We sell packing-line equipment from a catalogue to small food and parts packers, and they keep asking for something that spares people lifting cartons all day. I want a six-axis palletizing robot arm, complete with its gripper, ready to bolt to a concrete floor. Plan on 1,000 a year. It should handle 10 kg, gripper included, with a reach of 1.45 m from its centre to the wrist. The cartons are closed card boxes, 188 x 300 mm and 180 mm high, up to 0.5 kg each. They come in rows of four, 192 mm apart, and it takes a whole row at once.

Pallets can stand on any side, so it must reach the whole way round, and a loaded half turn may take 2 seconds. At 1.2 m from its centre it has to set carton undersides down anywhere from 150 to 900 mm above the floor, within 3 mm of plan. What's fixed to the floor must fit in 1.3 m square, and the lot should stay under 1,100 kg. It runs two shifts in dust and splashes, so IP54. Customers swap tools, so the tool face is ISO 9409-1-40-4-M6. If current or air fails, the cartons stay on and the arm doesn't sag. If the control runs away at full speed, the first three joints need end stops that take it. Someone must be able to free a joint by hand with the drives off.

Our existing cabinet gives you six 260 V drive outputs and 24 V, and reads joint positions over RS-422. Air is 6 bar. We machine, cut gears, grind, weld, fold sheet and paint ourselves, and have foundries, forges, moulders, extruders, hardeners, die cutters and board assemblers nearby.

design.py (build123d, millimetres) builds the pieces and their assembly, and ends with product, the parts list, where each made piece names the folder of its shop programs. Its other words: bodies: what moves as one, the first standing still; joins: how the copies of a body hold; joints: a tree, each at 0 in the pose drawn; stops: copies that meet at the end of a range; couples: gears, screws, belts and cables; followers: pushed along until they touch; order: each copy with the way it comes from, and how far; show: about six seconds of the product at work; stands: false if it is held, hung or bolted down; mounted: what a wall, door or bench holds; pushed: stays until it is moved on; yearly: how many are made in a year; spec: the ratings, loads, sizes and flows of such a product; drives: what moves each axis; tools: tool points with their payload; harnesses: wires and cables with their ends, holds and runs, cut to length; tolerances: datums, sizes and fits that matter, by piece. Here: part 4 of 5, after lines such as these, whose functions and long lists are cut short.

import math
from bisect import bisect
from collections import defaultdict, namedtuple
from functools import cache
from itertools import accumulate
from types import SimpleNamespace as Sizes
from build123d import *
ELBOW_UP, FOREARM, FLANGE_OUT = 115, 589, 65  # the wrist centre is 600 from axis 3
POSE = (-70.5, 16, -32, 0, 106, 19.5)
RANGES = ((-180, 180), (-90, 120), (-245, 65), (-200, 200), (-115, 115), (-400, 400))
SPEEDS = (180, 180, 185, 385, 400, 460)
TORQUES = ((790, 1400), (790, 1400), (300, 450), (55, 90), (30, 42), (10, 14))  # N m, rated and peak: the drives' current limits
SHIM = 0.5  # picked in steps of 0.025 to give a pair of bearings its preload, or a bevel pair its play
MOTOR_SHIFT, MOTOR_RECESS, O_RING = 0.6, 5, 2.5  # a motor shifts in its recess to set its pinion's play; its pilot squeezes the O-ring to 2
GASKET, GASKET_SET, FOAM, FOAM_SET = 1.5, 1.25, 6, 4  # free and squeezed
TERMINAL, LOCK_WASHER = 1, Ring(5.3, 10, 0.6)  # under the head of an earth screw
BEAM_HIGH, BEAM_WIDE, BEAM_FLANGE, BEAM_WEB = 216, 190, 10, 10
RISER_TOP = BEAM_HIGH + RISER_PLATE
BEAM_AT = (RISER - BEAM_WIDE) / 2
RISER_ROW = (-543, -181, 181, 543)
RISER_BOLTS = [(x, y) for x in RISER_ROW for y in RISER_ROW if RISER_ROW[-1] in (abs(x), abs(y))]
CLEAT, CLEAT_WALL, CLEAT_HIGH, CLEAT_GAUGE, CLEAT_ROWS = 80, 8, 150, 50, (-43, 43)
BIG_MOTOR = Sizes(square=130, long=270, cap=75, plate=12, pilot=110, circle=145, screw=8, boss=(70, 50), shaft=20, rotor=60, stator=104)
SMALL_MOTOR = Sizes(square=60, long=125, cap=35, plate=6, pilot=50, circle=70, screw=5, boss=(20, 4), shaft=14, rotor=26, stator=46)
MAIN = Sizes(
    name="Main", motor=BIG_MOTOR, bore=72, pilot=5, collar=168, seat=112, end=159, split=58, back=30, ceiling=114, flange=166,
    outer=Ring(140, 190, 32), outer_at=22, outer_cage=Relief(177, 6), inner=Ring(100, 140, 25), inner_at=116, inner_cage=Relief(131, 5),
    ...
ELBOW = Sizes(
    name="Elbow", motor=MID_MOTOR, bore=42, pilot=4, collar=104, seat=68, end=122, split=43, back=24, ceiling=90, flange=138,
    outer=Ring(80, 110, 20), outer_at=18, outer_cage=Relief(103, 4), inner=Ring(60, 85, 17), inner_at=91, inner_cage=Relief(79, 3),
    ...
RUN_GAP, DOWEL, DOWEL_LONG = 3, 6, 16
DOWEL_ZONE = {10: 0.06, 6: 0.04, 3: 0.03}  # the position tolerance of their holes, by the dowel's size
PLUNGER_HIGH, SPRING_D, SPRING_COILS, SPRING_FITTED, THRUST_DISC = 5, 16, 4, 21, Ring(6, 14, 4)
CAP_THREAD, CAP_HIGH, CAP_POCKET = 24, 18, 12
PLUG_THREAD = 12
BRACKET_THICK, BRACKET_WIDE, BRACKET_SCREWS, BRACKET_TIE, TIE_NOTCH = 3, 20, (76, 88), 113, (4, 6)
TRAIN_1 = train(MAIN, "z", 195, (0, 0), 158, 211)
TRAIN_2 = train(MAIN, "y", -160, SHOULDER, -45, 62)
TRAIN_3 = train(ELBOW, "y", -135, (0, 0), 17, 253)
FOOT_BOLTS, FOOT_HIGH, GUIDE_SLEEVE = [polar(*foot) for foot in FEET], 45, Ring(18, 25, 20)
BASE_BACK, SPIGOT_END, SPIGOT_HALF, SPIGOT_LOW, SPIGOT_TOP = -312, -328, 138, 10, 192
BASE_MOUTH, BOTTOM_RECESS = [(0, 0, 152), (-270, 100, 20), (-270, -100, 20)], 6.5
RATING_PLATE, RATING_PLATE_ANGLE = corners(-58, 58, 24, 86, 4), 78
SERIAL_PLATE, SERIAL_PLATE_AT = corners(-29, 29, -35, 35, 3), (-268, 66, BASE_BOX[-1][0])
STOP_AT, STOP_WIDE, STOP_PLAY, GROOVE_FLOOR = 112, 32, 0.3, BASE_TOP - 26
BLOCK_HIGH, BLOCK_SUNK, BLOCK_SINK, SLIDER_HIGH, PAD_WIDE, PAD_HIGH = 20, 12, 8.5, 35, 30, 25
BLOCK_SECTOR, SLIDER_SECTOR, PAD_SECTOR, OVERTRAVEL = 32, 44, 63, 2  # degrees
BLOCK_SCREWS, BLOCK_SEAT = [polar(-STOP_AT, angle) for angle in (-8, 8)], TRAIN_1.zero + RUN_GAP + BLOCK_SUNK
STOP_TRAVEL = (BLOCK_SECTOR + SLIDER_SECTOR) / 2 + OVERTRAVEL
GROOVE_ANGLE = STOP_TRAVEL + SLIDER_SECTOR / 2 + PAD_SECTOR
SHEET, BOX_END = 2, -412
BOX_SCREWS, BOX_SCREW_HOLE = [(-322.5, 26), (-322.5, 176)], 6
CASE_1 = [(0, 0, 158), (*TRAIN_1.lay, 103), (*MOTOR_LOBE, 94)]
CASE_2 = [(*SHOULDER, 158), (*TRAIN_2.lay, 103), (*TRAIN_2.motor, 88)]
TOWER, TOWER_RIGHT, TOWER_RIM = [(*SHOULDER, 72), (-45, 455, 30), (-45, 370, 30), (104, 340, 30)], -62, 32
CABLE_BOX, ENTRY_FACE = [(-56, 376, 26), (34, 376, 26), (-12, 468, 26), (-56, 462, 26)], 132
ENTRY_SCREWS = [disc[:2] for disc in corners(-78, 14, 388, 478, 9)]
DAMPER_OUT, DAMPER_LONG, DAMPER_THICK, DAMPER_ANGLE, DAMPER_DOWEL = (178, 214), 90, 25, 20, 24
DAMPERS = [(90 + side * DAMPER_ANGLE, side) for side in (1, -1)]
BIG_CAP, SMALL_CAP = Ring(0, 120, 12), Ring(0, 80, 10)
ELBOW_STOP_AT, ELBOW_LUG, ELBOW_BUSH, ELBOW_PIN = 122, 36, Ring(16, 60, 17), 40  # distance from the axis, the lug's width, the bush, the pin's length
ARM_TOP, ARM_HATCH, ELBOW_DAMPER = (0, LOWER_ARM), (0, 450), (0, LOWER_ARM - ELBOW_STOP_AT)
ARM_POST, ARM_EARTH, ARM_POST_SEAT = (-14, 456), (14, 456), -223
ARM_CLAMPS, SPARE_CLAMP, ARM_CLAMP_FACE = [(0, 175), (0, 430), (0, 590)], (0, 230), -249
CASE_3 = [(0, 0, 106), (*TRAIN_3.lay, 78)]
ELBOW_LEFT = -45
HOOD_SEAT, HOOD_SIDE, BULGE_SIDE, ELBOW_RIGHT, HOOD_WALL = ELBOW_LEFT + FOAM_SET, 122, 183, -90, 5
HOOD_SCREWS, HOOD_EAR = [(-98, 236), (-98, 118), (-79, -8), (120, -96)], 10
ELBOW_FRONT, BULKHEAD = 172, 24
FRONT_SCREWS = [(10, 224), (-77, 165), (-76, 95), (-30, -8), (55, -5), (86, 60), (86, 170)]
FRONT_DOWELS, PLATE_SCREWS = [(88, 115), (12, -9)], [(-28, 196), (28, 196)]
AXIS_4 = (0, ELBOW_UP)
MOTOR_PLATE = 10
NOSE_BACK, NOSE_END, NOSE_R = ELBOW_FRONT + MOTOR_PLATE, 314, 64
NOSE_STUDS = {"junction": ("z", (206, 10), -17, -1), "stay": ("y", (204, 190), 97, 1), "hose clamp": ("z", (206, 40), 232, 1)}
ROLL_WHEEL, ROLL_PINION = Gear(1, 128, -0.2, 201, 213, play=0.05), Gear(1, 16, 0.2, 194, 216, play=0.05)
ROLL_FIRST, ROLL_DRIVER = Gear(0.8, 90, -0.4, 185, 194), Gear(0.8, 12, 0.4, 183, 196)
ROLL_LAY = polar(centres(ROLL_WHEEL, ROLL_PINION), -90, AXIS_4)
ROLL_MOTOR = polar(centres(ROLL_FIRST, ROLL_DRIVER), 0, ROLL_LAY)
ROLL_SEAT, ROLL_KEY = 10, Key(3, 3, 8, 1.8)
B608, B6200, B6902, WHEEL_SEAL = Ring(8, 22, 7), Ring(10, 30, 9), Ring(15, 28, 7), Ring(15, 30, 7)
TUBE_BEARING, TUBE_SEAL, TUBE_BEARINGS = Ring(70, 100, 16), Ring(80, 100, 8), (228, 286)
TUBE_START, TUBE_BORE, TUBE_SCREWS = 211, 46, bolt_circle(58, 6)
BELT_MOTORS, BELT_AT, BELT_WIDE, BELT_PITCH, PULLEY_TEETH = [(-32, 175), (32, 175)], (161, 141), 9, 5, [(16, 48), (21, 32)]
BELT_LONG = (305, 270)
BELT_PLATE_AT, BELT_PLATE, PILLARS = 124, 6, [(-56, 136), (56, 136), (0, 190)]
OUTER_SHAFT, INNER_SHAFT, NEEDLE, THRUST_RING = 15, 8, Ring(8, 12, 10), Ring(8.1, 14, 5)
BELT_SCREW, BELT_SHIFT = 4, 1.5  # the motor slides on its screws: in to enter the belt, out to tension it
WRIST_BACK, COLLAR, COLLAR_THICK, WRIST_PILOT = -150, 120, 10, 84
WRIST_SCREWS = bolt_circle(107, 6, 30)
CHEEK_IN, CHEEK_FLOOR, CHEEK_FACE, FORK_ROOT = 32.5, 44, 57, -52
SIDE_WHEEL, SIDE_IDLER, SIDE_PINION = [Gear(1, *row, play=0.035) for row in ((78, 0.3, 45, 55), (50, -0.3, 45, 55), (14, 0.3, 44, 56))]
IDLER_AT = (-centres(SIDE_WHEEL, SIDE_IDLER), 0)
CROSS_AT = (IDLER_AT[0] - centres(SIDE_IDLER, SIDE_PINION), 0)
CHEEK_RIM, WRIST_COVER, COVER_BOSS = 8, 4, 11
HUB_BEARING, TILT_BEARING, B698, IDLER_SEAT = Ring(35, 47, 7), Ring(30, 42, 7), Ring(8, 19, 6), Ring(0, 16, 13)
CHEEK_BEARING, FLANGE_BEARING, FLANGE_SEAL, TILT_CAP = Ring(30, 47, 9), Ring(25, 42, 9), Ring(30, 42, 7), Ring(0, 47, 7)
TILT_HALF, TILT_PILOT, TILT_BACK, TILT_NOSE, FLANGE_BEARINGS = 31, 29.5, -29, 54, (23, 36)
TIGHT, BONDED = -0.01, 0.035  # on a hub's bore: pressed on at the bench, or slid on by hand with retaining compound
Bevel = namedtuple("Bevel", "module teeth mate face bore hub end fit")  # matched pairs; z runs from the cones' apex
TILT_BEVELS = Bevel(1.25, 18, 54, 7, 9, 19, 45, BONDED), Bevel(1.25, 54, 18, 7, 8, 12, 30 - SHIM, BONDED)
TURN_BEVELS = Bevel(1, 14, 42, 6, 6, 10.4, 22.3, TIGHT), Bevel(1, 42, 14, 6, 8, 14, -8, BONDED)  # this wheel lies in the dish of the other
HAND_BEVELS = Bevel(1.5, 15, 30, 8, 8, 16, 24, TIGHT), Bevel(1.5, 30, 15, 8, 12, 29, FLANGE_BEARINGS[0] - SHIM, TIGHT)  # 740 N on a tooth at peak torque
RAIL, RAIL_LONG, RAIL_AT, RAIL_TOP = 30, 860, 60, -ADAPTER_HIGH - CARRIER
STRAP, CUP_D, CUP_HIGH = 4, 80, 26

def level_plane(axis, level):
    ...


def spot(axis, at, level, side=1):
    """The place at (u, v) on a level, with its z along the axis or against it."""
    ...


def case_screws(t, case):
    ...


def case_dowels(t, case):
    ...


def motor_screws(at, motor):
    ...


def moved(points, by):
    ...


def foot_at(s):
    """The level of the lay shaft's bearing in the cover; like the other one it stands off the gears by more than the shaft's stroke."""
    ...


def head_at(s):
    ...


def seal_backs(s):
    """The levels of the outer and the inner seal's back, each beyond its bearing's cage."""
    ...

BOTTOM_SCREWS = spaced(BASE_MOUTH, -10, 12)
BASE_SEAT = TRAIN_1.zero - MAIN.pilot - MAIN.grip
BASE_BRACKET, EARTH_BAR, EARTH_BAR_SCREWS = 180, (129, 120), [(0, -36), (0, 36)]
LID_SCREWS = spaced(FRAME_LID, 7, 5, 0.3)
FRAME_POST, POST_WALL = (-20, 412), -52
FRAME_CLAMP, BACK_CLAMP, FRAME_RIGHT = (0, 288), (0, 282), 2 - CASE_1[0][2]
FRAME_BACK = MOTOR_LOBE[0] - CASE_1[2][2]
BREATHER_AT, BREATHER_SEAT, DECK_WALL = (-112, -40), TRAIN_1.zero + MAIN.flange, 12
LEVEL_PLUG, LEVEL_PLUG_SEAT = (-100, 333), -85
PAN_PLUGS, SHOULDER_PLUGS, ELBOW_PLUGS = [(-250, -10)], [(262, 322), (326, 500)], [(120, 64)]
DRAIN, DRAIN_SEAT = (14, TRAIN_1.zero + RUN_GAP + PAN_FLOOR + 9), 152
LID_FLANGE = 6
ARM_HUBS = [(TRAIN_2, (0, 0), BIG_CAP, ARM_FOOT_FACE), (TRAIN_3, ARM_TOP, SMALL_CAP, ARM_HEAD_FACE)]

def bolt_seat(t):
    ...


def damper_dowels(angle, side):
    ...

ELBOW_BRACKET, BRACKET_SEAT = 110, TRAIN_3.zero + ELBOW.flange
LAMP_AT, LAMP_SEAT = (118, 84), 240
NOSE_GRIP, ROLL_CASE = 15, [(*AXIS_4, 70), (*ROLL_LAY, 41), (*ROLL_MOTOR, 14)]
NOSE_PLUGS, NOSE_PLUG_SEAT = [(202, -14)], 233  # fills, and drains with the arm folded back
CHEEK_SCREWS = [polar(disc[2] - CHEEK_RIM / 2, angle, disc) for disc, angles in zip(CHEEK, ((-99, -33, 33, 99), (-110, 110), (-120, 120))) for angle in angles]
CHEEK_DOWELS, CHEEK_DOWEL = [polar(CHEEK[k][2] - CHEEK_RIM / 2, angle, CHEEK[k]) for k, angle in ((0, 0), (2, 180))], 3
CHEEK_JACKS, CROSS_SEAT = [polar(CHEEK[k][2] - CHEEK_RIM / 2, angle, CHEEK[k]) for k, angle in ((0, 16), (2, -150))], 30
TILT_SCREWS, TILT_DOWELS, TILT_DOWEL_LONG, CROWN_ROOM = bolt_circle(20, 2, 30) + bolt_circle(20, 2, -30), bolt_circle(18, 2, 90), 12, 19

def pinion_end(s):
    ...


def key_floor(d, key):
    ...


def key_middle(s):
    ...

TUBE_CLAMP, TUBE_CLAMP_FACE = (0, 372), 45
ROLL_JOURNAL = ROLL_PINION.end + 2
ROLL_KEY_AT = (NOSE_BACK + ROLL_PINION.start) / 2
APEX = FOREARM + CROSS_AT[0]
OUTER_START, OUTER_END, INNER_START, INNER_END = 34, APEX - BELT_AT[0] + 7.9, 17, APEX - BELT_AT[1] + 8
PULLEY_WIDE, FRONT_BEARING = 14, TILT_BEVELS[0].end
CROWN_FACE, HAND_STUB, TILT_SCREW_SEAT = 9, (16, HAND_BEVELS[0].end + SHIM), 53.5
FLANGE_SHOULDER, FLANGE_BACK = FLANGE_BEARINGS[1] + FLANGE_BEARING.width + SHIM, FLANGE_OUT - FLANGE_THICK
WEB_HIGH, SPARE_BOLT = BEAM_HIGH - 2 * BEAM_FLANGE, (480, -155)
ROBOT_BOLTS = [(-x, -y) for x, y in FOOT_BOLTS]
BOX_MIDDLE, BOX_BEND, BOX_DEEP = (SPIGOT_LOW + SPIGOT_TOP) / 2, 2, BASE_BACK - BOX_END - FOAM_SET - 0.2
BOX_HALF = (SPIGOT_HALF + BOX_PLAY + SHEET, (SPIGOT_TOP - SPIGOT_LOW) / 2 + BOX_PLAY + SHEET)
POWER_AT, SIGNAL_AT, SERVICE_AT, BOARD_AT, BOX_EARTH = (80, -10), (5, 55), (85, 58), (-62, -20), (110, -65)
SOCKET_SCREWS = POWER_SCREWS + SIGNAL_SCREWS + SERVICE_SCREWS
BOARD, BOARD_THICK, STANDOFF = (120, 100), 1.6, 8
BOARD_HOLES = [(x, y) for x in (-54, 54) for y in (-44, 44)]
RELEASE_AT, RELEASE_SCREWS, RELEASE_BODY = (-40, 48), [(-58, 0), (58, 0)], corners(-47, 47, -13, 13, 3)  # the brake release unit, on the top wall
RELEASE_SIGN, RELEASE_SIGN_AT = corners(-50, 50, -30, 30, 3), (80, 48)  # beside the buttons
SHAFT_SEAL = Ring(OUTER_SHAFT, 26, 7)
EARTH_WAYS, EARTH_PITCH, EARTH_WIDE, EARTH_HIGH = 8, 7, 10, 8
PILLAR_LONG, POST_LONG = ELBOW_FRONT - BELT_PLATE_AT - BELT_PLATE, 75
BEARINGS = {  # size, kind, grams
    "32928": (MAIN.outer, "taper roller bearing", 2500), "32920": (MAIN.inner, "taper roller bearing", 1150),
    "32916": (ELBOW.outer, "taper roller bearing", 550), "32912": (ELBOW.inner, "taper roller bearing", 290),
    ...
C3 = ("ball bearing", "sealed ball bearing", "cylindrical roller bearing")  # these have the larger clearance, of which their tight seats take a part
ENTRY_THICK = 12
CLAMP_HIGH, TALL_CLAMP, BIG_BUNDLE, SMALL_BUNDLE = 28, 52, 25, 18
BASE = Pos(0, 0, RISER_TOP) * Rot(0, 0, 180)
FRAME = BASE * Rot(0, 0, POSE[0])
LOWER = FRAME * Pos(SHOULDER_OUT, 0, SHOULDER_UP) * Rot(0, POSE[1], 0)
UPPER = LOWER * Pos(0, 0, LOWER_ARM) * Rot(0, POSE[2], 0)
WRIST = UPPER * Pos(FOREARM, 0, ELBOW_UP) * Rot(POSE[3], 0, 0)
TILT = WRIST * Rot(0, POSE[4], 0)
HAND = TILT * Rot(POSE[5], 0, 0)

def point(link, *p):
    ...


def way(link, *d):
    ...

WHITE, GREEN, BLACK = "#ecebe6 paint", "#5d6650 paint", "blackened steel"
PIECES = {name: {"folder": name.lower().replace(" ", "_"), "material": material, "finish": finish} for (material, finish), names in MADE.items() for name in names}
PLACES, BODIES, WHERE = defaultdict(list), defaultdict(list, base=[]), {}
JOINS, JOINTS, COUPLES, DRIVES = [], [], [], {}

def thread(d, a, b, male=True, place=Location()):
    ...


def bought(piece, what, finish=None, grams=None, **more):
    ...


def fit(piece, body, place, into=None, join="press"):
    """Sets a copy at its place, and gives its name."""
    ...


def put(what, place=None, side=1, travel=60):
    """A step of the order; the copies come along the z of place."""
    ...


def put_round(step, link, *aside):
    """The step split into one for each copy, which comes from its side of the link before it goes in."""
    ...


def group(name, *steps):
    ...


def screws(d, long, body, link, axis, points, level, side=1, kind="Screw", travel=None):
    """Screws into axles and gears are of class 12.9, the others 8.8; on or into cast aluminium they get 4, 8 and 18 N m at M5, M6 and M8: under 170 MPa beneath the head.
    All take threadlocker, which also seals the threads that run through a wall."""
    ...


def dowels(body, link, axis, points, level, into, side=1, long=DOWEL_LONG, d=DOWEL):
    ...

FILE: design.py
def tolerances():
    """Size and position of the holes for each pair of locating dowels."""
    pairs = [(piece, t.axis, case_dowels(t, case), t.zero + t.size.split + side * t.size.rim_dowel[1] / 4, t.size.rim_dowel[0])
             for t, case, *pieces in ((TRAIN_1, CASE_1, "Frame", "Gear pan"), (TRAIN_2, CASE_2, "Frame", "Shoulder cover"), (TRAIN_3, CASE_3, "Elbow housing", "Elbow gear cover"))
             for piece, side in zip(pieces, (1, -1))]
    pairs += [(piece, axis, FRONT_DOWELS, level, DOWEL) for piece, axis, level in (("Nose", "x", NOSE_BACK + 3), ("Motor plate", "z", MOTOR_PLATE / 2), ("Elbow housing", "x", ELBOW_FRONT - 3))]
    pairs += [("Wrist housing", "y", CHEEK_DOWELS, side * (CHEEK_FACE - WRIST_COVER / 2), CHEEK_DOWEL) for side in (1, -1)]
    pairs += [("Wrist cover", "z", CHEEK_DOWELS, WRIST_COVER / 2, CHEEK_DOWEL)]
    features = defaultdict(list)
    for piece, axis, points, level, d in pairs:
        features[piece] += [{"at": point(spot(axis, p, level), 0, 0, 0), "size": "H7", "position": DOWEL_ZONE[d]} for p in points]
    return {piece: {"features": holes} for piece, holes in features.items()}


def bearing(name, place, inner_body, shaft, outer_body, housing, join="press"):
    """shaft or housing is None where that ring slides into place by hand."""
    size, kind, grams = BEARINGS[name]
    what = f"{kind} {name}{' C3' * (kind in C3)}, {size.bore} x {size.outside} x {size.width}"
    inner = round(grams * (0.72 if "taper" in kind else 0.24))
    # A ring on a seat of its own size is a push fit with retaining compound
    return [fit(bought(f"Bearing {name} {ring} ring", what, "steel", share), body, place, into, join)
            for ring, share, body, into in (("inner", inner, inner_body, shaft), ("outer", grams - inner, outer_body, housing))]


def shim(bore, outside, body, place):
    return fit(bought(f"Shim {bore}x{outside}", f"shim ring {bore} x {outside} x {SHIM}", "steel", material="steel"), body, place)


def oil_plugs(body, link, axis, points, level, side):
    piece = bought("Oil plug", "magnetic screw plug M12 with sealing washer", BLACK, 12, threads=[thread(PLUG_THREAD, 0, -8)])
    return put([fit(piece, body, link * spot(axis, p, level, side)) for p in points], link * spot(axis, (0, 0), 0), side, 20)


def clinch_nuts(d, body, link, points, level, side, sheet):
    return put([fit(bought(f"Clinch nut M{d}", f"CLINCH M{d}"), body, link * spot("z", p, level, side), sheet) for p in points], link, side, 110)


def earth_point(body, face, piece="Earth screw", what="ISO4762 M5x8"):
    """The toothed washer and the screw or nut that clamp a ring terminal on a bare face."""
    washer = bought("Toothed washer", "toothed lock washer DIN 6798 A 5.3", "zinc steel", material="steel")
    return [put(fit(name, body, face * Pos(0, 0, TERMINAL + z)), face, 1, 110) for name, z in ((washer, 0), (bought(piece, what, "zinc steel"), LOCK_WASHER.width))]


def seal(size, body, place, into):
    piece = bought(f"Lip seal {size.bore}x{size.outside}", f"radial shaft seal DIN 3760 {size.bore} x {size.outside} x {size.width}", "black rubber", size.outside // 2, material="rubber NBR")
    return fit(piece, body, place, into)


def end_cap(size, body, place, into):
    piece = bought(f"End cap {size.outside}", f"sealing end cap VK {size.outside} x {size.width}", WHITE, size.outside, material="rubber NBR")
    return put(fit(piece, body, place, into), place, 1, 30)


def parallel_key(key, d, middle, body, shaft):
    place = WHERE[shaft] * spot("x", (0, middle), key_floor(d, key))  # its P9 seat is drawn at the key's width
    return put(fit(bought(f"Key {key.wide}x{key.long}", f"parallel key DIN 6885 A {key.wide} x {key.high} x {key.long}", "steel", material="steel"), body, place, shaft), place, 1, 20)


def tie_post(body, place):
    return fit(bought("Tie post", "cable tie post M6 x 75", "zinc steel", 45, threads=[thread(6, 0, -7)]), body, place)


def tie_bracket(body, place, long, kind):
    return [put(fit("Tie bracket", body, place), place, 1, 200), screws(5, long, body, place, "z", [(x, 0) for x in BRACKET_SCREWS], BRACKET_THICK, kind=kind, travel=200)]


def hose_clamp(body, place, bundle=BIG_BUNDLE):
    piece = bought(f"Hose clamp {bundle}", f"hose clamp {bundle} on an M8 stud", "white plastic", 50, threads=[thread(8, 0, -8)])
    return put(fit(piece, body, place), place, 1, 20)


def hinge(name, on, place, moves=None):
    JOINTS.append({"name": name, "type": "hinge", "on": on, "moves": moves or name, "at": point(place, 0, 0, 0), "axis": way(place, 0, 0, 1)})


def main_axis(k, on, moves, place):
    hinge(f"axis {k}", on, place, moves)
    JOINTS[-1]["range"] = [end - POSE[k - 1] for end in RANGES[k - 1]]


def couple(follows, drive, ratio, between, **more):
    COUPLES.append({"follows": follows, "drive": drive, **({"ratio": ratio} if ratio else {}), "between": between, **more})


def in_mesh(driver, a, follower, b):
    """The follower's place, turned until its teeth lie in the driver's gaps, and the ratio of their speeds."""
    if isinstance(a, Bevel):
        touch = driver.position + Vector(way(driver, 0, 0, 1)) * (b.module * b.teeth / 2) + Vector(way(follower, 0, 0, 1)) * (a.module * a.teeth / 2)
    else:
        touch = (driver.position * b.teeth + follower.position * a.teeth) / (a.teeth + b.teeth)
    p, q = [(place.inverse() * Pos(touch)).position for place in (driver, follower)]
    sense = math.copysign(1, Vector(way(driver, -p.Y, p.X, 0)).dot(Vector(way(follower, -q.Y, q.X, 0))))
    turn = math.degrees(math.atan2(q.Y, q.X)) - (sense * math.degrees(math.atan2(p.Y, p.X)) * a.teeth + 180) / b.teeth
    return follower * Rot(0, 0, turn % (360 / b.teeth)), sense * a.teeth / b.teeth


MOTORS = {  # standard flanges, shaft ends to order: rating, the brake's N m, and the grams of case, stator, brake, resolver and rotor
    "Main": ("2 kW, 9.5 N m, up to 3500 rpm", 12, (3600, 4200, 1300, 200, 2600)),
    "Elbow": ("1 kW, 4 N m, up to 3000 rpm", 4, (900, 1300, 500, 100, 750)),
    "Wrist": ("0.4 kW, 1 N m, up to 4000 rpm", 0.7, (420, 560, 200, 40, 300))}


def motor(k, size, m, body, link, axis, at, level, side, rotor_place=None, rotor="rotor", turn=0, long=None):
    """Motor k on its seat: the steps that fit it, and its rotor. One that meshes, at rotor_place, closes an oil room."""
    rating, brake, grams = MOTORS[size]
    what, place = f"AC servo motor {rating}, with 24 V brake of {brake} N m, resolver and thermistor", link * spot(axis, at, level, side) * Rot(0, 0, turn)
    parts = [fit(bought(f"{size} motor {part}", what, finish, g), body, place)
             for part, finish, g in zip(("case", "stator", "brake", "resolver"), (WHITE if m is BIG_MOTOR else "black paint", "copper", BLACK, "brass"), grams)]
    parts.append(fit(bought(f"{size} motor {rotor}", what, "steel", grams[-1]), f"rotor {k}", rotor_place or place))
    hinge(f"rotor {k}", body, place)
    DRIVES[k] = {"joint": f"axis {k}", "by": [parts[0], parts[-1]], "rated": TORQUES[k - 1][0], "peak": TORQUES[k - 1][1], "speed": SPEEDS[k - 1], "brake": True}
    points, flange = motor_screws(at, m), level + side * m.plate
    if rotor_place:
        bore = round(m.pilot - 2 * O_RING)
        ring = fit(bought(f"O-ring {bore}", f"ORING {bore}x{O_RING}", material="rubber NBR"), body, place * Pos(0, 0, 1 - MOTOR_RECESS))
        return [put(ring, place), put(parts, place, 1, 100), screws(m.screw, long, body, link, axis, points, flange, side)], parts[-1]
    washers = [fit(bought("Washer M4", "ISO7089 M4"), body, link * spot(axis, p, flange, side)) for p in points]
    return [put(parts), put(washers, place), screws(BELT_SCREW, long, body, link, axis, points, flange + side * 0.8, side)], parts[-1]

# ================================================================ Axes 1 to 3
def gear_train(k, t, link, body, housing, axle_body, sense, cover_piece, case, plugs):
    """The steps that fill and close a gear case, and those that add its motor. sense: the way the axle turns in the case when the axis turns forward."""
    # The case holds oil; its cover and spring cap go on with liquid sealant. Both cones go on at 110 C at the bench; axle and lay shaft enter the case in mesh, standing in the cover
    s, lay_body = t.size, f"lay shaft {k}"
    origin = link * spot(t.axis, t.centre, t.zero)
    axle_place = {1: BASE * spot("z", (0, 0), t.zero), 2: LOWER * spot("y", (0, 0), t.zero), 3: LOWER * spot("y", ARM_TOP, t.zero)}[k]
    lay_place, final_ratio = in_mesh(axle_place, s.wheel, link * spot(t.axis, t.lay, t.zero), s.pinion)
    rotor_place, first_ratio = in_mesh(lay_place, s.first, link * spot(t.axis, t.motor, t.zero + s.flange), s.driver)
    cover = fit(cover_piece, body, link)
    axle, wheel = fit(f"{s.name} axle", axle_body, axle_place), fit(f"{s.name} final wheel", axle_body, axle_place)
    pinion = fit(f"{s.name} pinion shaft", lay_body, lay_place)
    first = fit(f"{s.name} first wheel", lay_body, lay_place, pinion)
    hinge(lay_body, body, lay_place * Pos(0, 0, s.split))
    spring_place = link * spot(t.axis, t.lay, t.zero + pinion_end(s))
    cap_place = link * spot(t.axis, t.lay, t.zero + s.flange - 1 - CAP_HIGH)
    PIECES[housing[:-2]].setdefault("threads", []).append(thread(CAP_THREAD, 0, -CAP_HIGH - 4, False, spot(t.axis, t.lay, t.zero + s.flange)))
    disc = bought("Thrust disc", "sintered bronze thrust ring 6 x 14 x 4, faced to height", "bronze", 4)
    PIECES["Spring cap"]["threads"] = [thread(CAP_THREAD, 0, CAP_HIGH)]
    inner_cone, inner_cup = bearing("32920" if s is MAIN else "32912", origin * Pos(0, 0, s.inner_at + s.inner.width) * Rot(180, 0, 0), axle_body, axle, body, housing)
    outer_cone, outer_cup = bearing("32928" if s is MAIN else "32916", origin * Pos(0, 0, s.outer_at), axle_body, axle, body, cover)
    steps = [
        put(seal(s.inner_seal, body, origin * Pos(0, 0, seal_backs(s)[1]) * Rot(180, 0, 0), housing), origin, -1, 120),
        put(inner_cup, origin, -1, 120),
        group(f"gears {k}",
              group(f"axle {k}", put(axle), put(wheel, origin, 1, 110), screws(s.screw, 25 if s is MAIN else 20, axle_body, axle_place, "z", s.wheel_bolts, s.web[1]),
                    put(inner_cone, origin, 1, 70), put(outer_cone, origin, -1, 70), dowels(axle_body, axle_place, "z", [s.dowel], -s.pilot, axle, -1)),
              put(f"@axle {k}"),
              group(f"lay shaft {k}", put(pinion), parallel_key(s.key, s.hub_bore, key_middle(s), lay_body, pinion), put(first, origin),
                    put(bearing("NU2203", lay_place * Pos(0, 0, head_at(s)), lay_body, pinion, body, housing), origin),
                    put(bearing("NU2204" if s is MAIN else "NU203", lay_place * Pos(0, 0, foot_at(s)), lay_body, pinion, body, cover), origin, -1)),
              put(f"@lay shaft {k}", Plane(origin.position, z_dir=lay_place.position - origin.position).location, 1, 80),
              group(f"gear cover {k}", put(cover), put(seal(s.outer_seal, body, origin * Pos(0, 0, seal_backs(s)[0]), cover), origin),
                    put(fit(disc, body, link * spot(t.axis, t.lay, t.zero + foot_at(s) - THRUST_DISC.width), cover), origin),  # picked by a dial gauge on the shaft over one turn of the axle
                    put(shim(s.outer_cage.d, s.outer.outside - 1, body, origin * Pos(0, 0, s.outer_at - SHIM)), origin),  # picked from the height over both cups and the depths of their seats
                    put(outer_cup, origin), oil_plugs(body, link, t.axis, plugs, t.zero + s.back + 2, -1)),
              put(f"@gear cover {k}", origin, -1, 90)),
        dowels(body, link, t.axis, case_dowels(t, case), t.zero + s.split, housing, -1, *s.rim_dowel[::-1]),
        put(f"@gears {k}", origin, -1, 120),
        screws(s.screw, 35 if s is MAIN else 25, body, link, t.axis, case_screws(t, case), t.zero + s.split - s.grip, -1, travel=80),
        put(fit("Plunger", body, spring_place), origin), put(fit("Spring" if s is MAIN else "Elbow spring", body, spring_place * Pos(0, 0, PLUNGER_HIGH)), origin), put(fit("Spring cap", body, cap_place), origin),
        put(fit("Cable tube" if s is MAIN else "Elbow cable tube", axle_body, axle_place), origin, -1, 200)]
    motor_steps, rotor = motor(k, s.name, s.motor, body, link, t.axis, t.motor, t.zero + s.flange, 1, rotor_place, turn=0 if k == 1 else 90, long=25 if s is MAIN else 20)
    couple(lay_body, f"axis {k}", sense * final_ratio, [pinion, wheel])
    couple(f"rotor {k}", lay_body, first_ratio, [rotor, first])
    return steps, motor_steps


main_axis(1, "base", "frame", FRAME * Pos(0, 0, TRAIN_1.zero + MAIN.split))
main_axis(2, "frame", "lower arm", LOWER * spot("y", (0, 0), TRAIN_2.zero + MAIN.split))
main_axis(3, "lower arm", "elbow", UPPER * spot("y", (0, 0), TRAIN_3.zero + ELBOW.split))
main_axis(4, "elbow", "forearm", UPPER * spot("x", AXIS_4, TUBE_BEARINGS[1]))
main_axis(5, "forearm", "tilt", WRIST * spot("y", (0, 0), 0))
main_axis(6, "tilt", "hand", TILT * spot("x", (0, 0), FLANGE_BEARINGS[1]))
FLOOR = Location()


def riser():
    """Four welded beams, cleated together under a thick plate."""
    steps, anchors = [], []
    for turn, kind in ((0, "Side"), (180, "Side"), (90, "Cross"), (270, "Cross")):
        at = Rot(0, 0, turn) * Pos(BEAM_AT, 0, 0)
        web = fit(f"{kind} web", "base", at * spot("x", (0, BEAM_HIGH / 2), -BEAM_WEB / 2))
        low, high = [fit(f"{kind} flange", "base", at * Pos(0, 0, z), web, "weld") for z in (0, BEAM_HIGH - BEAM_FLANGE)]  # MAG fillet welds
        steps += [group(f"beam {turn}", put(low), put(web, FLOOR), put(high, FLOOR)), put(f"@beam {turn}", FLOOR if kind == "Side" else at * spot("x", (0, 0), 0), 1, 250)]
    inner, outer = BEAM_AT - BEAM_WEB / 2, BEAM_AT + BEAM_WEB / 2
    nut = {d: bought(f"Nut M{d}", f"ISO4032 M{d}", BLACK) for d in (16, 20)}
    anchor = bought("Floor anchor", "floor anchor M20 with washer and nut", BLACK, material="steel", hosted=True)
    for sx, sy, turn in ((-1, 1, 0), (1, 1, 90), (1, -1, 180), (-1, -1, 270)):
        at = Pos(sx * inner, sy * outer, BEAM_HIGH / 2) * Rot(0, 0, turn)
        steps.append(put(fit("Cleat", "base", at), spot("y", (0, 0), 0), sy, 120))
        for axis in "xy":
            rows = [(CLEAT_GAUGE, z) for z in CLEAT_ROWS]
            steps += [*put_round(screws(16, 35, "base", at, axis, rows, -BEAM_WEB, -1, "Bolt", 250), FLOOR, *[(-100 * sx, 0, 0)] * 2),
                      put([fit(nut[16], "base", at * spot(axis, p, CLEAT_WALL)) for p in rows], at * spot(axis, (0, 0), 0), 1, 20)]
        anchors.append(fit(anchor, "base", Pos(sx * RISER_ROW[-1], sy * RISER_ROW[-1], BEAM_FLANGE)))
    top = fit("Riser plate", "base", Pos(0, 0, BEAM_HIGH))
    sleeve = bought("Guide sleeve", "locating sleeve 25 x 18 x 20", "steel", 37)
    return [*steps, put(anchors, FLOOR, 1, 30), put(top, FLOOR), screws(20, 80, "base", FLOOR, "z", RISER_BOLTS, RISER_TOP, kind="Bolt"),
            *put_round(put([fit(nut[20], "base", spot("z", p, BEAM_HIGH - BEAM_FLANGE, -1)) for p in RISER_BOLTS], FLOOR, -1, 30), FLOOR, *[(x / 5, y / 5, 0) for x, y in RISER_BOLTS]),
            screws(16, 35, "base", FLOOR, "z", [SPARE_BOLT], RISER_TOP, kind="Bolt"),
            put([fit(sleeve, "base", Pos(*p, RISER_TOP - GUIDE_SLEEVE.width / 2)) for p in ROBOT_BOLTS[1:]], FLOOR)]


BOX = BASE * spot("x", (0, BOX_MIDDLE), BOX_END)


def on_box(at):
    return BOX * spot("z", at, 0, -1)


def base_and_frame():
    base, frame = fit("Base", "base", BASE), fit("Frame", "frame", FRAME)
    case_1, motor_1 = gear_train(1, TRAIN_1, FRAME, "frame", frame, "base", -1, "Gear pan", CASE_1, PAN_PLUGS)
    case_2, motor_2 = gear_train(2, TRAIN_2, FRAME, "frame", frame, "lower arm", 1, "Shoulder cover", CASE_2, SHOULDER_PLUGS)
    left = FRAME * spot("y", (0, 0), 0)
    frame_post = tie_post("frame", FRAME * spot("y", FRAME_POST, POST_WALL))
    breather = bought("Breather", "gearbox breather M12 with splash baffle, filter and sealing washer", "nickel", 30, threads=[thread(PLUG_THREAD, 0, -8)])
    box = fit("Connector box", "base", BOX)
    sockets = [fit(bought(piece, what, finish, grams), "base", on_box(at)) for piece, what, finish, grams, at in (
        ("Power socket", "heavy-duty bulkhead socket with gasket, size 32A, 50 poles and earth, 10 A 400 V", "grey paint", 260, POWER_AT),
        ("Signal socket", "M23 flange socket, 12 poles", "nickel", 60, SIGNAL_AT),
        ("Service socket", "flange with an air coupling and an M12 socket", "aluminium", 90, SERVICE_AT))]
    board_holes, groove = moved(BOARD_HOLES, BOARD_AT), BASE * Pos(0, 0, GROOVE_FLOOR)
    lug = fit("Stop block", "frame", FRAME * Pos(0, 0, BLOCK_SEAT - BLOCK_HIGH))
    pads = [fit("Stop pad", "base", groove * spot("z", (0, 0), level, side) * Rot(0, 0, GROOVE_ANGLE - PAD_SECTOR / 2), base, "glue") for level, side in ((PAD_HIGH, -1), (0, 1))]
    hinge("stop slider", "base", groove * Pos(0, 0, PAD_HIGH / 2))
    JOINTS[-1]["range"] = [-STOP_TRAVEL, STOP_TRAVEL]  # the gear pan, 1 over it, keeps it in its groove
    top, bar = BOX * spot("y", RELEASE_AT, BOX_HALF[1]), BASE * spot("x", EARTH_BAR, SPIGOT_END, -1)
    release = fit(bought("Brake release", "sealed panel of six changeover push buttons 24 V 3 A, with gasket", "black plastic", 110), "base", top)
    return [
        group("gearbox", put(frame), put(frame_post, left, 1, 220), *case_1, *case_2,
              put(fit(breather, "frame", FRAME * Pos(*BREATHER_AT, BREATHER_SEAT)), FRAME, 1, 20), oil_plugs("frame", FRAME, "y", [LEVEL_PLUG], LEVEL_PLUG_SEAT, -1),
              oil_plugs("frame", FRAME, "y", [DRAIN], DRAIN_SEAT, 1), put(lug, BASE, -1, 30),
              screws(8, 30, "frame", WHERE[lug], "z", BLOCK_SCREWS, BLOCK_SINK, -1),
              group("base", put(base), put(pads, BASE, 1, 30), put(fit("Stop slider", "stop slider", groove), BASE, 1, 30)),
              put("@base", BASE, -1, 60), screws(MAIN.bolt, 35, "base", BASE, "z", MAIN.bolts, BASE_SEAT, -1, travel=220),
              *tie_bracket("base", BASE * Rot(0, 0, BASE_BRACKET) * spot("z", (0, 0), BASE_SEAT, -1), 10, "Button screw")),
        put("@gearbox"),
        *motor_1, *motor_2,
        hose_clamp("frame", FRAME * spot("x", BACK_CLAMP, FRAME_BACK, -1)),
        hose_clamp("frame", FRAME * spot("y", FRAME_CLAMP, FRAME_RIGHT, -1) * Rot(0, 0, 20)),
        put(fit(bought("Earth bar", f"tinned brass earth bar, {EARTH_WAYS} screw terminals to 6 mm2", "nickel", 55), "base", bar), bar, 1, 20),
        screws(5, 16, "base", bar, "z", EARTH_BAR_SCREWS, EARTH_HIGH),
        put(fit("Box gasket", "base", BASE * spot("x", (0, 0), BASE_BACK - FOAM), base, "glue"), BOX, -1, 30),
        group("connector box", put(box), *[put(fit("Box side", "base", BOX * spot("x", (0, 0), level), box, "weld"), BOX * spot("x", (0, 0), 0), side, 20)
                                           for level, side in ((BOX_HALF[0] - SHEET, 1), (-BOX_HALF[0], -1))],
              clinch_nuts(4, "base", BOX, SOCKET_SCREWS, SHEET, 1, box), clinch_nuts(4, "base", top, RELEASE_SCREWS, -SHEET, -1, box),
              put(release, top, 1, 30), screws(4, 8, "base", top, "z", RELEASE_SCREWS, 4),
              put(fit(bought("Release sign", "self-adhesive warning sign 100 x 60: buttons 2 and 3 let the arm drop, first carry it by hoist or fork truck", "yellow plastic", 8),
                      "base", BOX * spot("y", RELEASE_SIGN_AT, BOX_HALF[1]), box, "glue"), top, 1, 20),
              put(fit(bought("Earth stud", "STUD M5x10"), "base", BOX * Pos(*BOX_EARTH), box), BOX, -1, 20),
              *earth_point("base", BOX * Pos(*BOX_EARTH, SHEET), "Nut M5", "ISO4032 M5"),
              put([fit(bought("Standoff", f"STANDOFF M3x{STANDOFF}"), "base", BOX * Pos(*p), box) for p in board_holes], BOX, -1, 20),
              put(fit("Measurement board", "base", BOX * Pos(*BOARD_AT, STANDOFF)), BOX, 1, 110),
              screws(3, 6, "base", BOX, "z", board_holes, STANDOFF + BOARD_THICK),
              put(sockets, BOX, -1, 30), screws(4, 8, "base", BOX, "z", SOCKET_SCREWS, -4, -1))]


def lower_arm_and_elbow():
    arm, housing = fit("Lower arm", "lower arm", LOWER), fit("Elbow housing", "elbow", UPPER)
    case_3, motor_3 = gear_train(3, TRAIN_3, UPPER, "elbow", housing, "lower arm", -1, "Elbow gear cover", CASE_3, ELBOW_PLUGS)
    left = LOWER * spot("y", (0, 0), 0)
    place = LOWER * spot("y", ELBOW_DAMPER, TRAIN_3.zero)
    pin = fit(bought("Elbow stop pin", f"hardened dowel pin ISO 8734 {ELBOW_BUSH.bore} x {ELBOW_PIN}", "steel", material="bearing steel 100Cr6"), "lower arm", place * Pos(0, 0, ELBOW_BUSH.width - ELBOW_PIN), arm)
    bush = bought("Elbow damper", "polyurethane bush {} x {} x {}, 60 Shore D".format(*ELBOW_BUSH), "#d9d6cc rubber", material="TPU")
    stops = [put(pin, left), put(fit(bush, "lower arm", place, pin), left)]
    for angle, side in DAMPERS:
        place = LOWER * Rot(0, -angle, 0) * spot("y", (0, 0), TRAIN_2.zero + DAMPER_THICK * (side > 0), -side)
        stops += [dowels("lower arm", LOWER, "y", damper_dowels(angle, side), TRAIN_2.zero, arm, long=DAMPER_DOWEL), put(fit("Shoulder damper", "lower arm", place, arm, "glue"), left)]
    return [
        group("lower arm", put(arm), *stops, put(tie_post("lower arm", LOWER * spot("y", ARM_POST, ARM_POST_SEAT)), left, 1, 110),
              *[hose_clamp("lower arm", LOWER * spot("y", at, ARM_CLAMP_FACE, -1) * Rot(0, 0, 90)) for at in ARM_CLAMPS]),
        put("@lower arm", left, -1),
        screws(MAIN.bolt, 35, "lower arm", LOWER, "y", MAIN.bolts, bolt_seat(TRAIN_2), -1, travel=110),
        group("elbow", put(housing), *case_3, *motor_3, *tie_bracket("elbow", UPPER * Rot(0, -ELBOW_BRACKET, 0) * spot("y", (0, 0), BRACKET_SEAT), 14, "Screw")),
        put("@elbow", left),
        screws(ELBOW.bolt, 30, "lower arm", LOWER, "y", moved(ELBOW.bolts, ARM_TOP), bolt_seat(TRAIN_3), -1, travel=120)]


# ================================================================ Axes 4 to 6
def bevel(piece, g, body, place, shaft):
    return fit(bought(piece, f"hardened bevel gear, module {g.module}, {g.teeth} teeth", "steel", material="steel"), body, place, shaft, "glue" if g.fit == BONDED else "press")


def cheek_train(k, side, wheel, housing, bevels, name, shaft_piece):
    """Idler, cross shaft and bevel pair from the wheel in one cheek back to its long shaft."""
    out, idler_body, cross_body, shaft_body = WRIST * spot("y", (0, 0), 0, side), f"idler {k}", f"cross shaft {k}", f"wrist shaft {k}"
    idler_place, wheel_ratio = in_mesh(WHERE[wheel], SIDE_WHEEL, WRIST * spot("y", IDLER_AT, 0, side), SIDE_IDLER)
    cross_place, idler_ratio = in_mesh(idler_place, SIDE_IDLER, WRIST * spot("y", CROSS_AT, 0, side), SIDE_PINION)
    crown_place = cross_place * Rot(90 + 90 * side, 0, 0)
    shaft_place, bevel_ratio = in_mesh(crown_place, bevels[1], WRIST * spot("x", (0, 0), CROSS_AT[0], -1), bevels[0])
    pin = fit("Idler pin", "forearm", WRIST * spot("y", IDLER_AT, 0, side), housing, "glue")  # turned to its setting before the retaining compound cures
    idler, cross, shaft = fit("Idler", idler_body, idler_place), fit(f"{name} pinion", cross_body, cross_place), fit(shaft_piece, shaft_body, shaft_place)
    pinion, crown = bevel(f"{name} bevel pinion", bevels[0], shaft_body, shaft_place, shaft), bevel(f"{name} bevel wheel", bevels[1], cross_body, crown_place, cross)
    # Both trains run in the wrist housing on the same three axes, and turn alike when the wrist tilts; axis 6's hinges are set on axis 5's bodies to count their angles from these
    for body, place, level in ((idler_body, idler_place, 50), (cross_body, cross_place, CROSS_SEAT + B608.width), (shaft_body, shaft_place, FRONT_BEARING)):
        hinge(body, "forearm" if k == 5 else body.replace("6", "5"), place * Pos(0, 0, level))
    couple(idler_body, "axis 5" if k == 5 else "turn wheel", wheel_ratio * (side if k == 5 else 1), [idler, wheel])
    couple(cross_body, idler_body, idler_ratio, [cross, idler])
    couple(shaft_body, cross_body, -side * bevel_ratio, [pinion, crown])
    cover = fit("Wrist cover", "forearm", out * Pos(0, 0, CHEEK_FACE))
    shims = [put(shim(B608.bore, 12, cross_body, cross_place * Pos(0, 0, bevels[1].end)), out)] if k == 5 else []
    # The bevel wheel is held through the open collar while its cross shaft slides in.
    steps = [*put_round(put(crown, out, side, 7), WRIST, (-110, 0, 0)), *shims,
             group(cross_body, put(cross), put(bearing("608", cross_place * Pos(0, 0, CROSS_SEAT), cross_body, cross, "forearm", None), out, -1)),
             put(f"@{cross_body}", out), put(pin, out),
             group(idler_body, put(idler), put(bearing("6200", idler_place * Pos(0, 0, CHEEK_FLOOR + 1.5), "forearm", None, idler_body, idler), out)),
             put(f"@{idler_body}", out),
             put(fit(bought("Idler spacer", "spacer ring 10 x 16 x 2.4", "steel", 2), "forearm", WHERE[pin] * Pos(0, 0, CHEEK_FLOOR + 1.5 + B6200.width)), out),
             put(bearing("698", cross_place * Pos(0, 0, CHEEK_FACE), cross_body, cross, "forearm", None, "glue"), out),  # slid on with retaining compound: the shaft's other end is shut in
             dowels("forearm", WRIST, "y", CHEEK_DOWELS, side * CHEEK_FACE, housing, side, 2 * WRIST_COVER, CHEEK_DOWEL), put(cover, out),
             screws(3, 10, "forearm", WRIST, "y", CHEEK_SCREWS, side * (CHEEK_FACE + WRIST_COVER), side, "Button screw")]
    return steps, shaft, pinion


def wheel_bearings(wheel, body):
    """The steps that press both bearings onto a cheek's wheel at the bench."""
    return [put(bearing(name, WHERE[wheel] * Pos(0, 0, level), body, wheel, "forearm", None), WHERE[wheel], side)
            for name, level, side in (("61906", CHEEK_FLOOR - CHEEK_BEARING.width, -1), ("61807", CHEEK_FACE, 1))]


def wrist():
    # Of most ball bearings one ring is tight, and is pressed at the bench; the other slides home, so that no force goes through the balls.
    # Packed with gear grease behind sealed bearings, with liquid sealant on covers and collar
    housing, tilt = fit("Wrist housing", "forearm", WRIST), fit("Tilt body", "tilt", TILT)
    nose, left, right = TILT * spot("x", (0, 0), 0), TILT * spot("y", (0, 0), 0), TILT * spot("y", (0, 0), 0, -1)
    flange_place = HAND * spot("x", (0, 0), 0)
    turn_place, hand_ratio = in_mesh(flange_place, HAND_BEVELS[1], left, HAND_BEVELS[0])
    flange, tilt_wheel, turn_wheel = fit("Tool flange", "hand", flange_place), fit("Tilt wheel", "tilt", right), fit("Turn wheel", "turn wheel", turn_place)
    pinion, crown = bevel("Hand bevel pinion", HAND_BEVELS[0], "turn wheel", turn_place, turn_wheel), bevel("Hand bevel wheel", HAND_BEVELS[1], "hand", flange_place, flange)
    hinge("turn wheel", "tilt", left * Pos(0, 0, TILT_HALF - 3))
    couple("turn wheel", "axis 6", hand_ratio, [pinion, crown])
    train_5, *outer = cheek_train(5, -1, tilt_wheel, housing, TILT_BEVELS, "Tilt", "Outer shaft")
    train_6, *inner = cheek_train(6, 1, turn_wheel, housing, TURN_BEVELS, "Turn", "Inner shaft")
    rear, front = [bearing("71905", nose * Pos(0, 0, x), "hand", flange, "tilt", tilt) for x in FLANGE_BEARINGS]
    steps = [
        group("tilt", put(tilt), put(front, nose), put(shim(FLANGE_BEARING.bore, 29, "hand", nose * Pos(0, 0, FLANGE_SHOULDER - SHIM)), nose),
              put(seal(FLANGE_SEAL, "tilt", nose * Pos(0, 0, TILT_NOSE - 0.5) * Rot(180, 0, 0), tilt), nose),
              put(flange, nose), put(rear, nose, -1, 70), put(shim(HAND_BEVELS[1].bore, 29, "hand", nose * Pos(0, 0, HAND_BEVELS[1].end)), nose, -1, 70), put(crown, nose, -1, 70),
              put(fit(bought("Gear washer", "large washer ISO 7093 5.3 x 15 x 1", "steel", 1), "hand", nose * Pos(0, 0, CROWN_FACE - 1)), nose, -1),
              screws(5, 12, "hand", nose, "z", [(0, 0)], CROWN_FACE - 1, -1, travel=55),
              put(bearing("61806", left * Pos(0, 0, TILT_HALF - TILT_BEARING.width), "turn wheel", None, "tilt", tilt), left),
              end_cap(TILT_CAP, "tilt", TILT * spot("x", (0, 0), TILT_BACK + TILT_CAP.width, -1), tilt)),
        put(housing), put("@tilt", WRIST * spot("x", (0, 0), 0), 1, 120),
        group("tilt wheel", put(tilt_wheel), *wheel_bearings(tilt_wheel, "tilt"), dowels("tilt", right, "z", TILT_DOWELS, TILT_PILOT, tilt_wheel, -1, TILT_DOWEL_LONG)),
        put("@tilt wheel", right), screws(5, 30, "tilt", right, "z", TILT_SCREWS, TILT_SCREW_SEAT),
        group("turn wheel", put(turn_wheel), *wheel_bearings(turn_wheel, "turn wheel"),
              put(shim(HAND_BEVELS[0].bore, 12, "turn wheel", left * Pos(0, 0, HAND_BEVELS[0].end)), left, -1), put(pinion, left, -1)),
        put("@turn wheel", left), *train_5, *train_6]
    return group("wrist", *steps), outer, inner


def belt_drive(k, shaft, bore):
    """The steps that fit the shaft's pulley and slide the belt onto it, and those that push the motor's pulley into the belt."""
    at, x, counts, long = BELT_MOTORS[k - 5], BELT_AT[k - 5], PULLEY_TEETH[k - 5], BELT_LONG[k - 5]
    motor_steps, rotor = motor(k, "Wrist", SMALL_MOTOR, "elbow", UPPER, "x", at, BELT_PLATE_AT, -1, long=12)
    # Each pulley drives by its flat and is slid on with retaining compound, so that no force goes through a bearing.
    small, large = [fit(bought(f"Pulley {count} bore {d}", f"timing pulley HTD 5M, {count} teeth, one flange, D-bore {d}", "aluminium", material="aluminium"), body, place, into, "glue")
                    for count, d, body, place, into in ((counts[0], SMALL_MOTOR.shaft, f"rotor {k}", WHERE[rotor] * Pos(0, 0, BELT_PLATE_AT - x), rotor),
                                                        (counts[1], bore, f"wrist shaft {k}", WHERE[shaft] * Pos(0, 0, APEX - x), shaft))]
    belt = fit(bought(f"Belt {long}", f"timing belt HTD {long}-5M-{BELT_WIDE}", "black rubber", material="rubber CR"), "elbow",
               UPPER * spot("x", AXIS_4, x) * Rot(0, 0, math.degrees(math.atan2(at[1] - ELBOW_UP, at[0]))))
    couple(f"rotor {k}", f"wrist shaft {k}", None, [small, large], belt=belt)
    # For a turn of axis 4, motor 5 makes 3 turns and motor 6 makes 1.52; for one of axis 5, motor 6 makes 25.5. The couples hold each motor's own axis only
    DRIVES[k]["with"] = f"axis {k - 1}"
    ahead = UPPER * spot("x", AXIS_4, 0)
    return [put(large, ahead, -1), put(belt, ahead, -1)], [group(f"motor {k}", motor_steps[0], put(small, ahead)), put(f"@motor {k}", ahead, -1), *motor_steps[1:]]

def forearm():
    # The nose holds oil between three lip seals; the motor plate goes on with liquid sealant
    ahead = UPPER * spot("x", AXIS_4, 0)
    tube_place = ahead * Rot(0, 0, POSE[3])
    nose, motor_plate = fit("Nose", "elbow", UPPER), fit("Motor plate", "elbow", UPPER * spot("x", (0, 0), ELBOW_FRONT))
    tube, wheel = fit("Forearm tube", "forearm", tube_place), fit("Roll wheel", "forearm", tube_place)
    lay_place, final_ratio = in_mesh(tube_place, ROLL_WHEEL, UPPER * spot("x", ROLL_LAY, 0), ROLL_PINION)
    rotor_place, first_ratio = in_mesh(lay_place, ROLL_FIRST, UPPER * spot("x", ROLL_MOTOR, ELBOW_FRONT, -1), ROLL_DRIVER)
    pinion = fit("Roll pinion shaft", "lay shaft 4", lay_place)
    first = fit("Roll first wheel", "lay shaft 4", lay_place, pinion)
    hinge("lay shaft 4", "elbow", lay_place * Pos(0, 0, ROLL_JOURNAL))
    motor_4, rotor = motor(4, "Wrist", SMALL_MOTOR, "elbow", UPPER, "x", ROLL_MOTOR, ELBOW_FRONT, -1, rotor_place, "rotor with pinion", long=14)
    couple("lay shaft 4", "axis 4", final_ratio, [pinion, wheel])
    couple("rotor 4", "lay shaft 4", first_ratio, [rotor, first])
    wrist_group, (outer, outer_pinion), (inner, inner_pinion) = wrist()
    back = WHERE[outer]
    carrier = fit("Shaft carrier", "forearm", back, tube)
    needles = [bearing("HK0810", back * Pos(0, 0, z), "wrist shaft 6", None, "wrist shaft 5", outer) for z in (OUTER_START, OUTER_END - NEEDLE.width)]
    thrust = [fit(bought("Thrust ring", "sintered bronze thrust ring 8 x 14 x 5", "bronze", 4), "wrist shaft 6", back * Pos(0, 0, z))  # the front one is faced to set the bevels' play
              for z in (TURN_BEVELS[0].end, OUTER_END + 0.1)]
    pulley_5, motor_5 = belt_drive(5, outer, OUTER_SHAFT)
    pulley_6, motor_6 = belt_drive(6, inner, INNER_SHAFT)
    pillar = bought("Pillar", f"hexagon spacer M5 x {PILLAR_LONG}", "zinc steel", 26, threads=[thread(5, 0, -8), thread(5, PILLAR_LONG, PILLAR_LONG - 12, False)])
    return [
        group("upper arm",
              group("forearm", put(tube),
                    group("wrist shafts", put(carrier), put(bearing("6902", back * Pos(0, 0, FRONT_BEARING), "wrist shaft 5", outer, "forearm", carrier), ahead),
                          put(outer, ahead, -1), put(needles[0], ahead), put(needles[1], ahead, -1), put(outer_pinion, ahead),
                          put(inner, ahead, -1, 350), put(thrust[0], ahead), put(inner_pinion, ahead)),
                    put("@wrist shafts", ahead, 1, 330), wrist_group, put("@wrist", ahead),
                    *put_round(screws(6, 20, "forearm", WRIST, "x", WRIST_SCREWS, WRIST_BACK - COLLAR_THICK, -1, travel=24), WRIST, *[(0, *p) for p in WRIST_SCREWS])),
              put(nose), *[put(bearing("71914", ahead * Pos(0, 0, x), "forearm", tube, "elbow", nose), ahead, side, 80) for x, side in zip(TUBE_BEARINGS, (-1, 1))],
              put(seal(TUBE_SEAL, "elbow", ahead * Pos(0, 0, NOSE_END - 1) * Rot(180, 0, 0), nose), ahead),
              put(bearing("608", lay_place * Pos(0, 0, ROLL_JOURNAL), "lay shaft 4", None, "elbow", nose), ahead, -1), put("@forearm", ahead, 1, 200),
              put(shim(TUBE_BEARING.bore, 80, "forearm", ahead * Pos(0, 0, TUBE_BEARINGS[0] - SHIM)), ahead, -1, 110),
              put(wheel, ahead, -1, 110), screws(5, 20, "forearm", tube_place, "z", TUBE_SCREWS, ROLL_WHEEL.start, -1),
              put(bearing("6902", ahead * Pos(0, 0, ROLL_WHEEL.start), "wrist shaft 5", outer, "forearm", wheel), ahead, -1, 90),
              put(seal(WHEEL_SEAL, "forearm", ahead * Pos(0, 0, ROLL_WHEEL.start - 0.5) * Rot(180, 0, 0), wheel), ahead, -1, 90),
              group("lay shaft 4", put(pinion), parallel_key(ROLL_KEY, ROLL_SEAT, ROLL_KEY_AT, "lay shaft 4", pinion), put(first, ahead, -1),
                    put(bearing("608", lay_place * Pos(0, 0, NOSE_BACK - B608.width), "lay shaft 4", pinion, "elbow", None), ahead, -1)),
              put("@lay shaft 4", ahead, -1),
              dowels("elbow", UPPER, "x", FRONT_DOWELS, NOSE_BACK - MOTOR_PLATE / 2, nose, -1, 24),
              group("motor plate", put(motor_plate), put(seal(SHAFT_SEAL, "elbow", ahead * Pos(0, 0, NOSE_BACK - SHAFT_SEAL.width), motor_plate), ahead)),
              put("@motor plate", ahead, -1), screws(5, 20, "elbow", UPPER, "x", PLATE_SCREWS, ELBOW_FRONT, -1),
              *motor_4, *pulley_5, put(thrust[1], ahead, -1), *pulley_6, oil_plugs("elbow", UPPER, "z", NOSE_PLUGS, NOSE_PLUG_SEAT, 1),
              put([fit(pillar, "elbow", UPPER * spot("x", p, ELBOW_FRONT, -1)) for p in PILLARS], ahead, -1),
              put(fit("Belt plate", "elbow", UPPER * spot("x", (0, 0), BELT_PLATE_AT)), ahead, -1),
              screws(5, 16, "elbow", UPPER, "x", PILLARS, BELT_PLATE_AT, -1, "Sunk screw"), *motor_5, *motor_6),
        put("@upper arm", ahead, 1, 200), screws(8, 40, "elbow", UPPER, "x", FRONT_SCREWS, NOSE_BACK + NOSE_GRIP, travel=110)]


def covers():
    """What closes the robot once its harness is in, and the fittings of the outer lines."""
    left = LOWER * spot("y", (0, 0), 0)
    lamp_place = UPPER * spot("z", LAMP_AT, LAMP_SEAT)
    lamp = [fit(bought("Lamp", "signal lamp 24 V 2 W", "#ecebe6 plastic", 60, threads=[thread(16, 0, -14)]), "elbow", lamp_place),
            fit(bought("Lamp lens", "signal lamp 24 V 2 W", "yellow plastic", 10), "elbow", lamp_place)]
    studs = {name: UPPER * spot(*stud) for name, stud in NOSE_STUDS.items()}
    stud, bottom = [thread(8, 0, -8)], BOTTOM_RECESS - GASKET_SET - SHEET
    label = BASE * Rot(0, 0, RATING_PLATE_ANGLE - 90)
    return [
        *earth_point("lower arm", LOWER * spot("y", ARM_EARTH, ARM_POST_SEAT)),
        put(fit("Bottom gasket", "base", BASE * Pos(0, 0, BOTTOM_RECESS - GASKET)), BASE, -1, 20), put(fit("Bottom plate", "base", BASE * Pos(0, 0, bottom)), BASE, -1, 20),
        screws(5, 10, "base", BASE, "z", BOTTOM_SCREWS, bottom, -1, "Button screw"),
        put(fit(bought("Rating plate", "self-adhesive rating plate 118 x 62", "white plastic", 8), "base", label, "Base-1", "glue"), label * spot("y", (0, 0), 0)),
        put(fit(bought("Serial plate", "self-adhesive anodised serial plate 58 x 70", "dark grey paint", 11), "base", BASE * Pos(*SERIAL_PLATE_AT), "Base-1", "glue"), BASE, 1, 20),
        put("@connector box", BOX, -1), *[screws(5, 10, "base", BASE, "y", BOX_SCREWS, side * BOX_HALF[0], side, "Button screw") for side in (1, -1)],
        put(fit(bought("Power plug", "heavy-duty plug with hood and locking levers", "grey paint", 420), "base", on_box(POWER_AT), "Power socket-1"), BOX, -1),
        put(fit(bought("Cable entry", "split cable entry plate with gasket, air and M12 feed-through", "#ecebe6 plastic", 180), "frame", FRAME), left),
        screws(5, 20, "frame", FRAME, "y", ENTRY_SCREWS, ENTRY_FACE + ENTRY_THICK),
        put(fit("Frame gasket", "frame", FRAME * level_plane("y", TOWER_RIM + GASKET).location), left),
        put(fit("Frame cover", "frame", FRAME * Pos(0, GASKET_SET, 0)), left), screws(5, 16, "frame", FRAME, "y", LID_SCREWS, TOWER_RIM + GASKET_SET + LID_FLANGE),
        *[end_cap(cap, "lower arm", LOWER * spot("y", at, face + cap.width, -1), "Lower arm-1") for _, at, cap, face in ARM_HUBS],
        end_cap(SMALL_CAP, "lower arm", LOWER * spot("y", ARM_HATCH, TRAIN_3.zero - SMALL_CAP.width), "Lower arm-1"),
        put(fit("Hood gasket", "elbow", UPPER * level_plane("y", ELBOW_LEFT + FOAM).location, "Elbow housing-1", "glue"), left, 1, 240),
        put(fit(bought("Sponge strip", f"self-adhesive sponge strip 25 x {FOAM}", "#d9d6cc rubber", 10, material="foam"), "elbow", UPPER, "Elbow housing-1", "glue"), left, 1, 160),
        group("hood", put(fit("Elbow hood", "elbow", UPPER)), put(lamp, UPPER)), put("@hood", left, 1, 240),
        screws(6, 20, "elbow", UPPER, "y", HOOD_SCREWS, HOOD_SEAT + HOOD_EAR, travel=260),
        put(fit(bought("Junction", "junction block for air and signals, on an M8 stud", "black plastic", 220, threads=stud), "elbow", studs["junction"]), studs["junction"], 1, 20),
        put(fit(bought("Hose stay", "jointed hose stay with guide ring, on an M8 stud", "#8d8680 paint", 650, threads=stud), "elbow", studs["stay"]), studs["stay"], 1, 20),
        hose_clamp("elbow", studs["hose clamp"] * Rot(0, 0, -55), SMALL_BUNDLE),
        hose_clamp("forearm", WHERE["Forearm tube-1"] * spot("y", TUBE_CLAMP, TUBE_CLAMP_FACE) * Rot(0, 0, -20), SMALL_BUNDLE)]


def on_site():
    """The finished robot is set on its riser."""
    outward = [(*p, 0) for p in FOOT_BOLTS]
    return [put("@robot", BASE),
            *put_round(put([fit(bought("Washer M16", "ISO7089 M16", BLACK), "base", BASE * Pos(*p, FOOT_HIGH)) for p in FOOT_BOLTS], BASE), BASE, *outward),
            *put_round(screws(16, 80, "base", BASE, "z", FOOT_BOLTS, FOOT_HIGH + 3, travel=90), BASE, *outward)]


# ================================================================ Gripper
STRAP_UNDER, DECK_TOP = RAIL_TOP - RAIL - STRAP, RAIL_TOP + STRAP
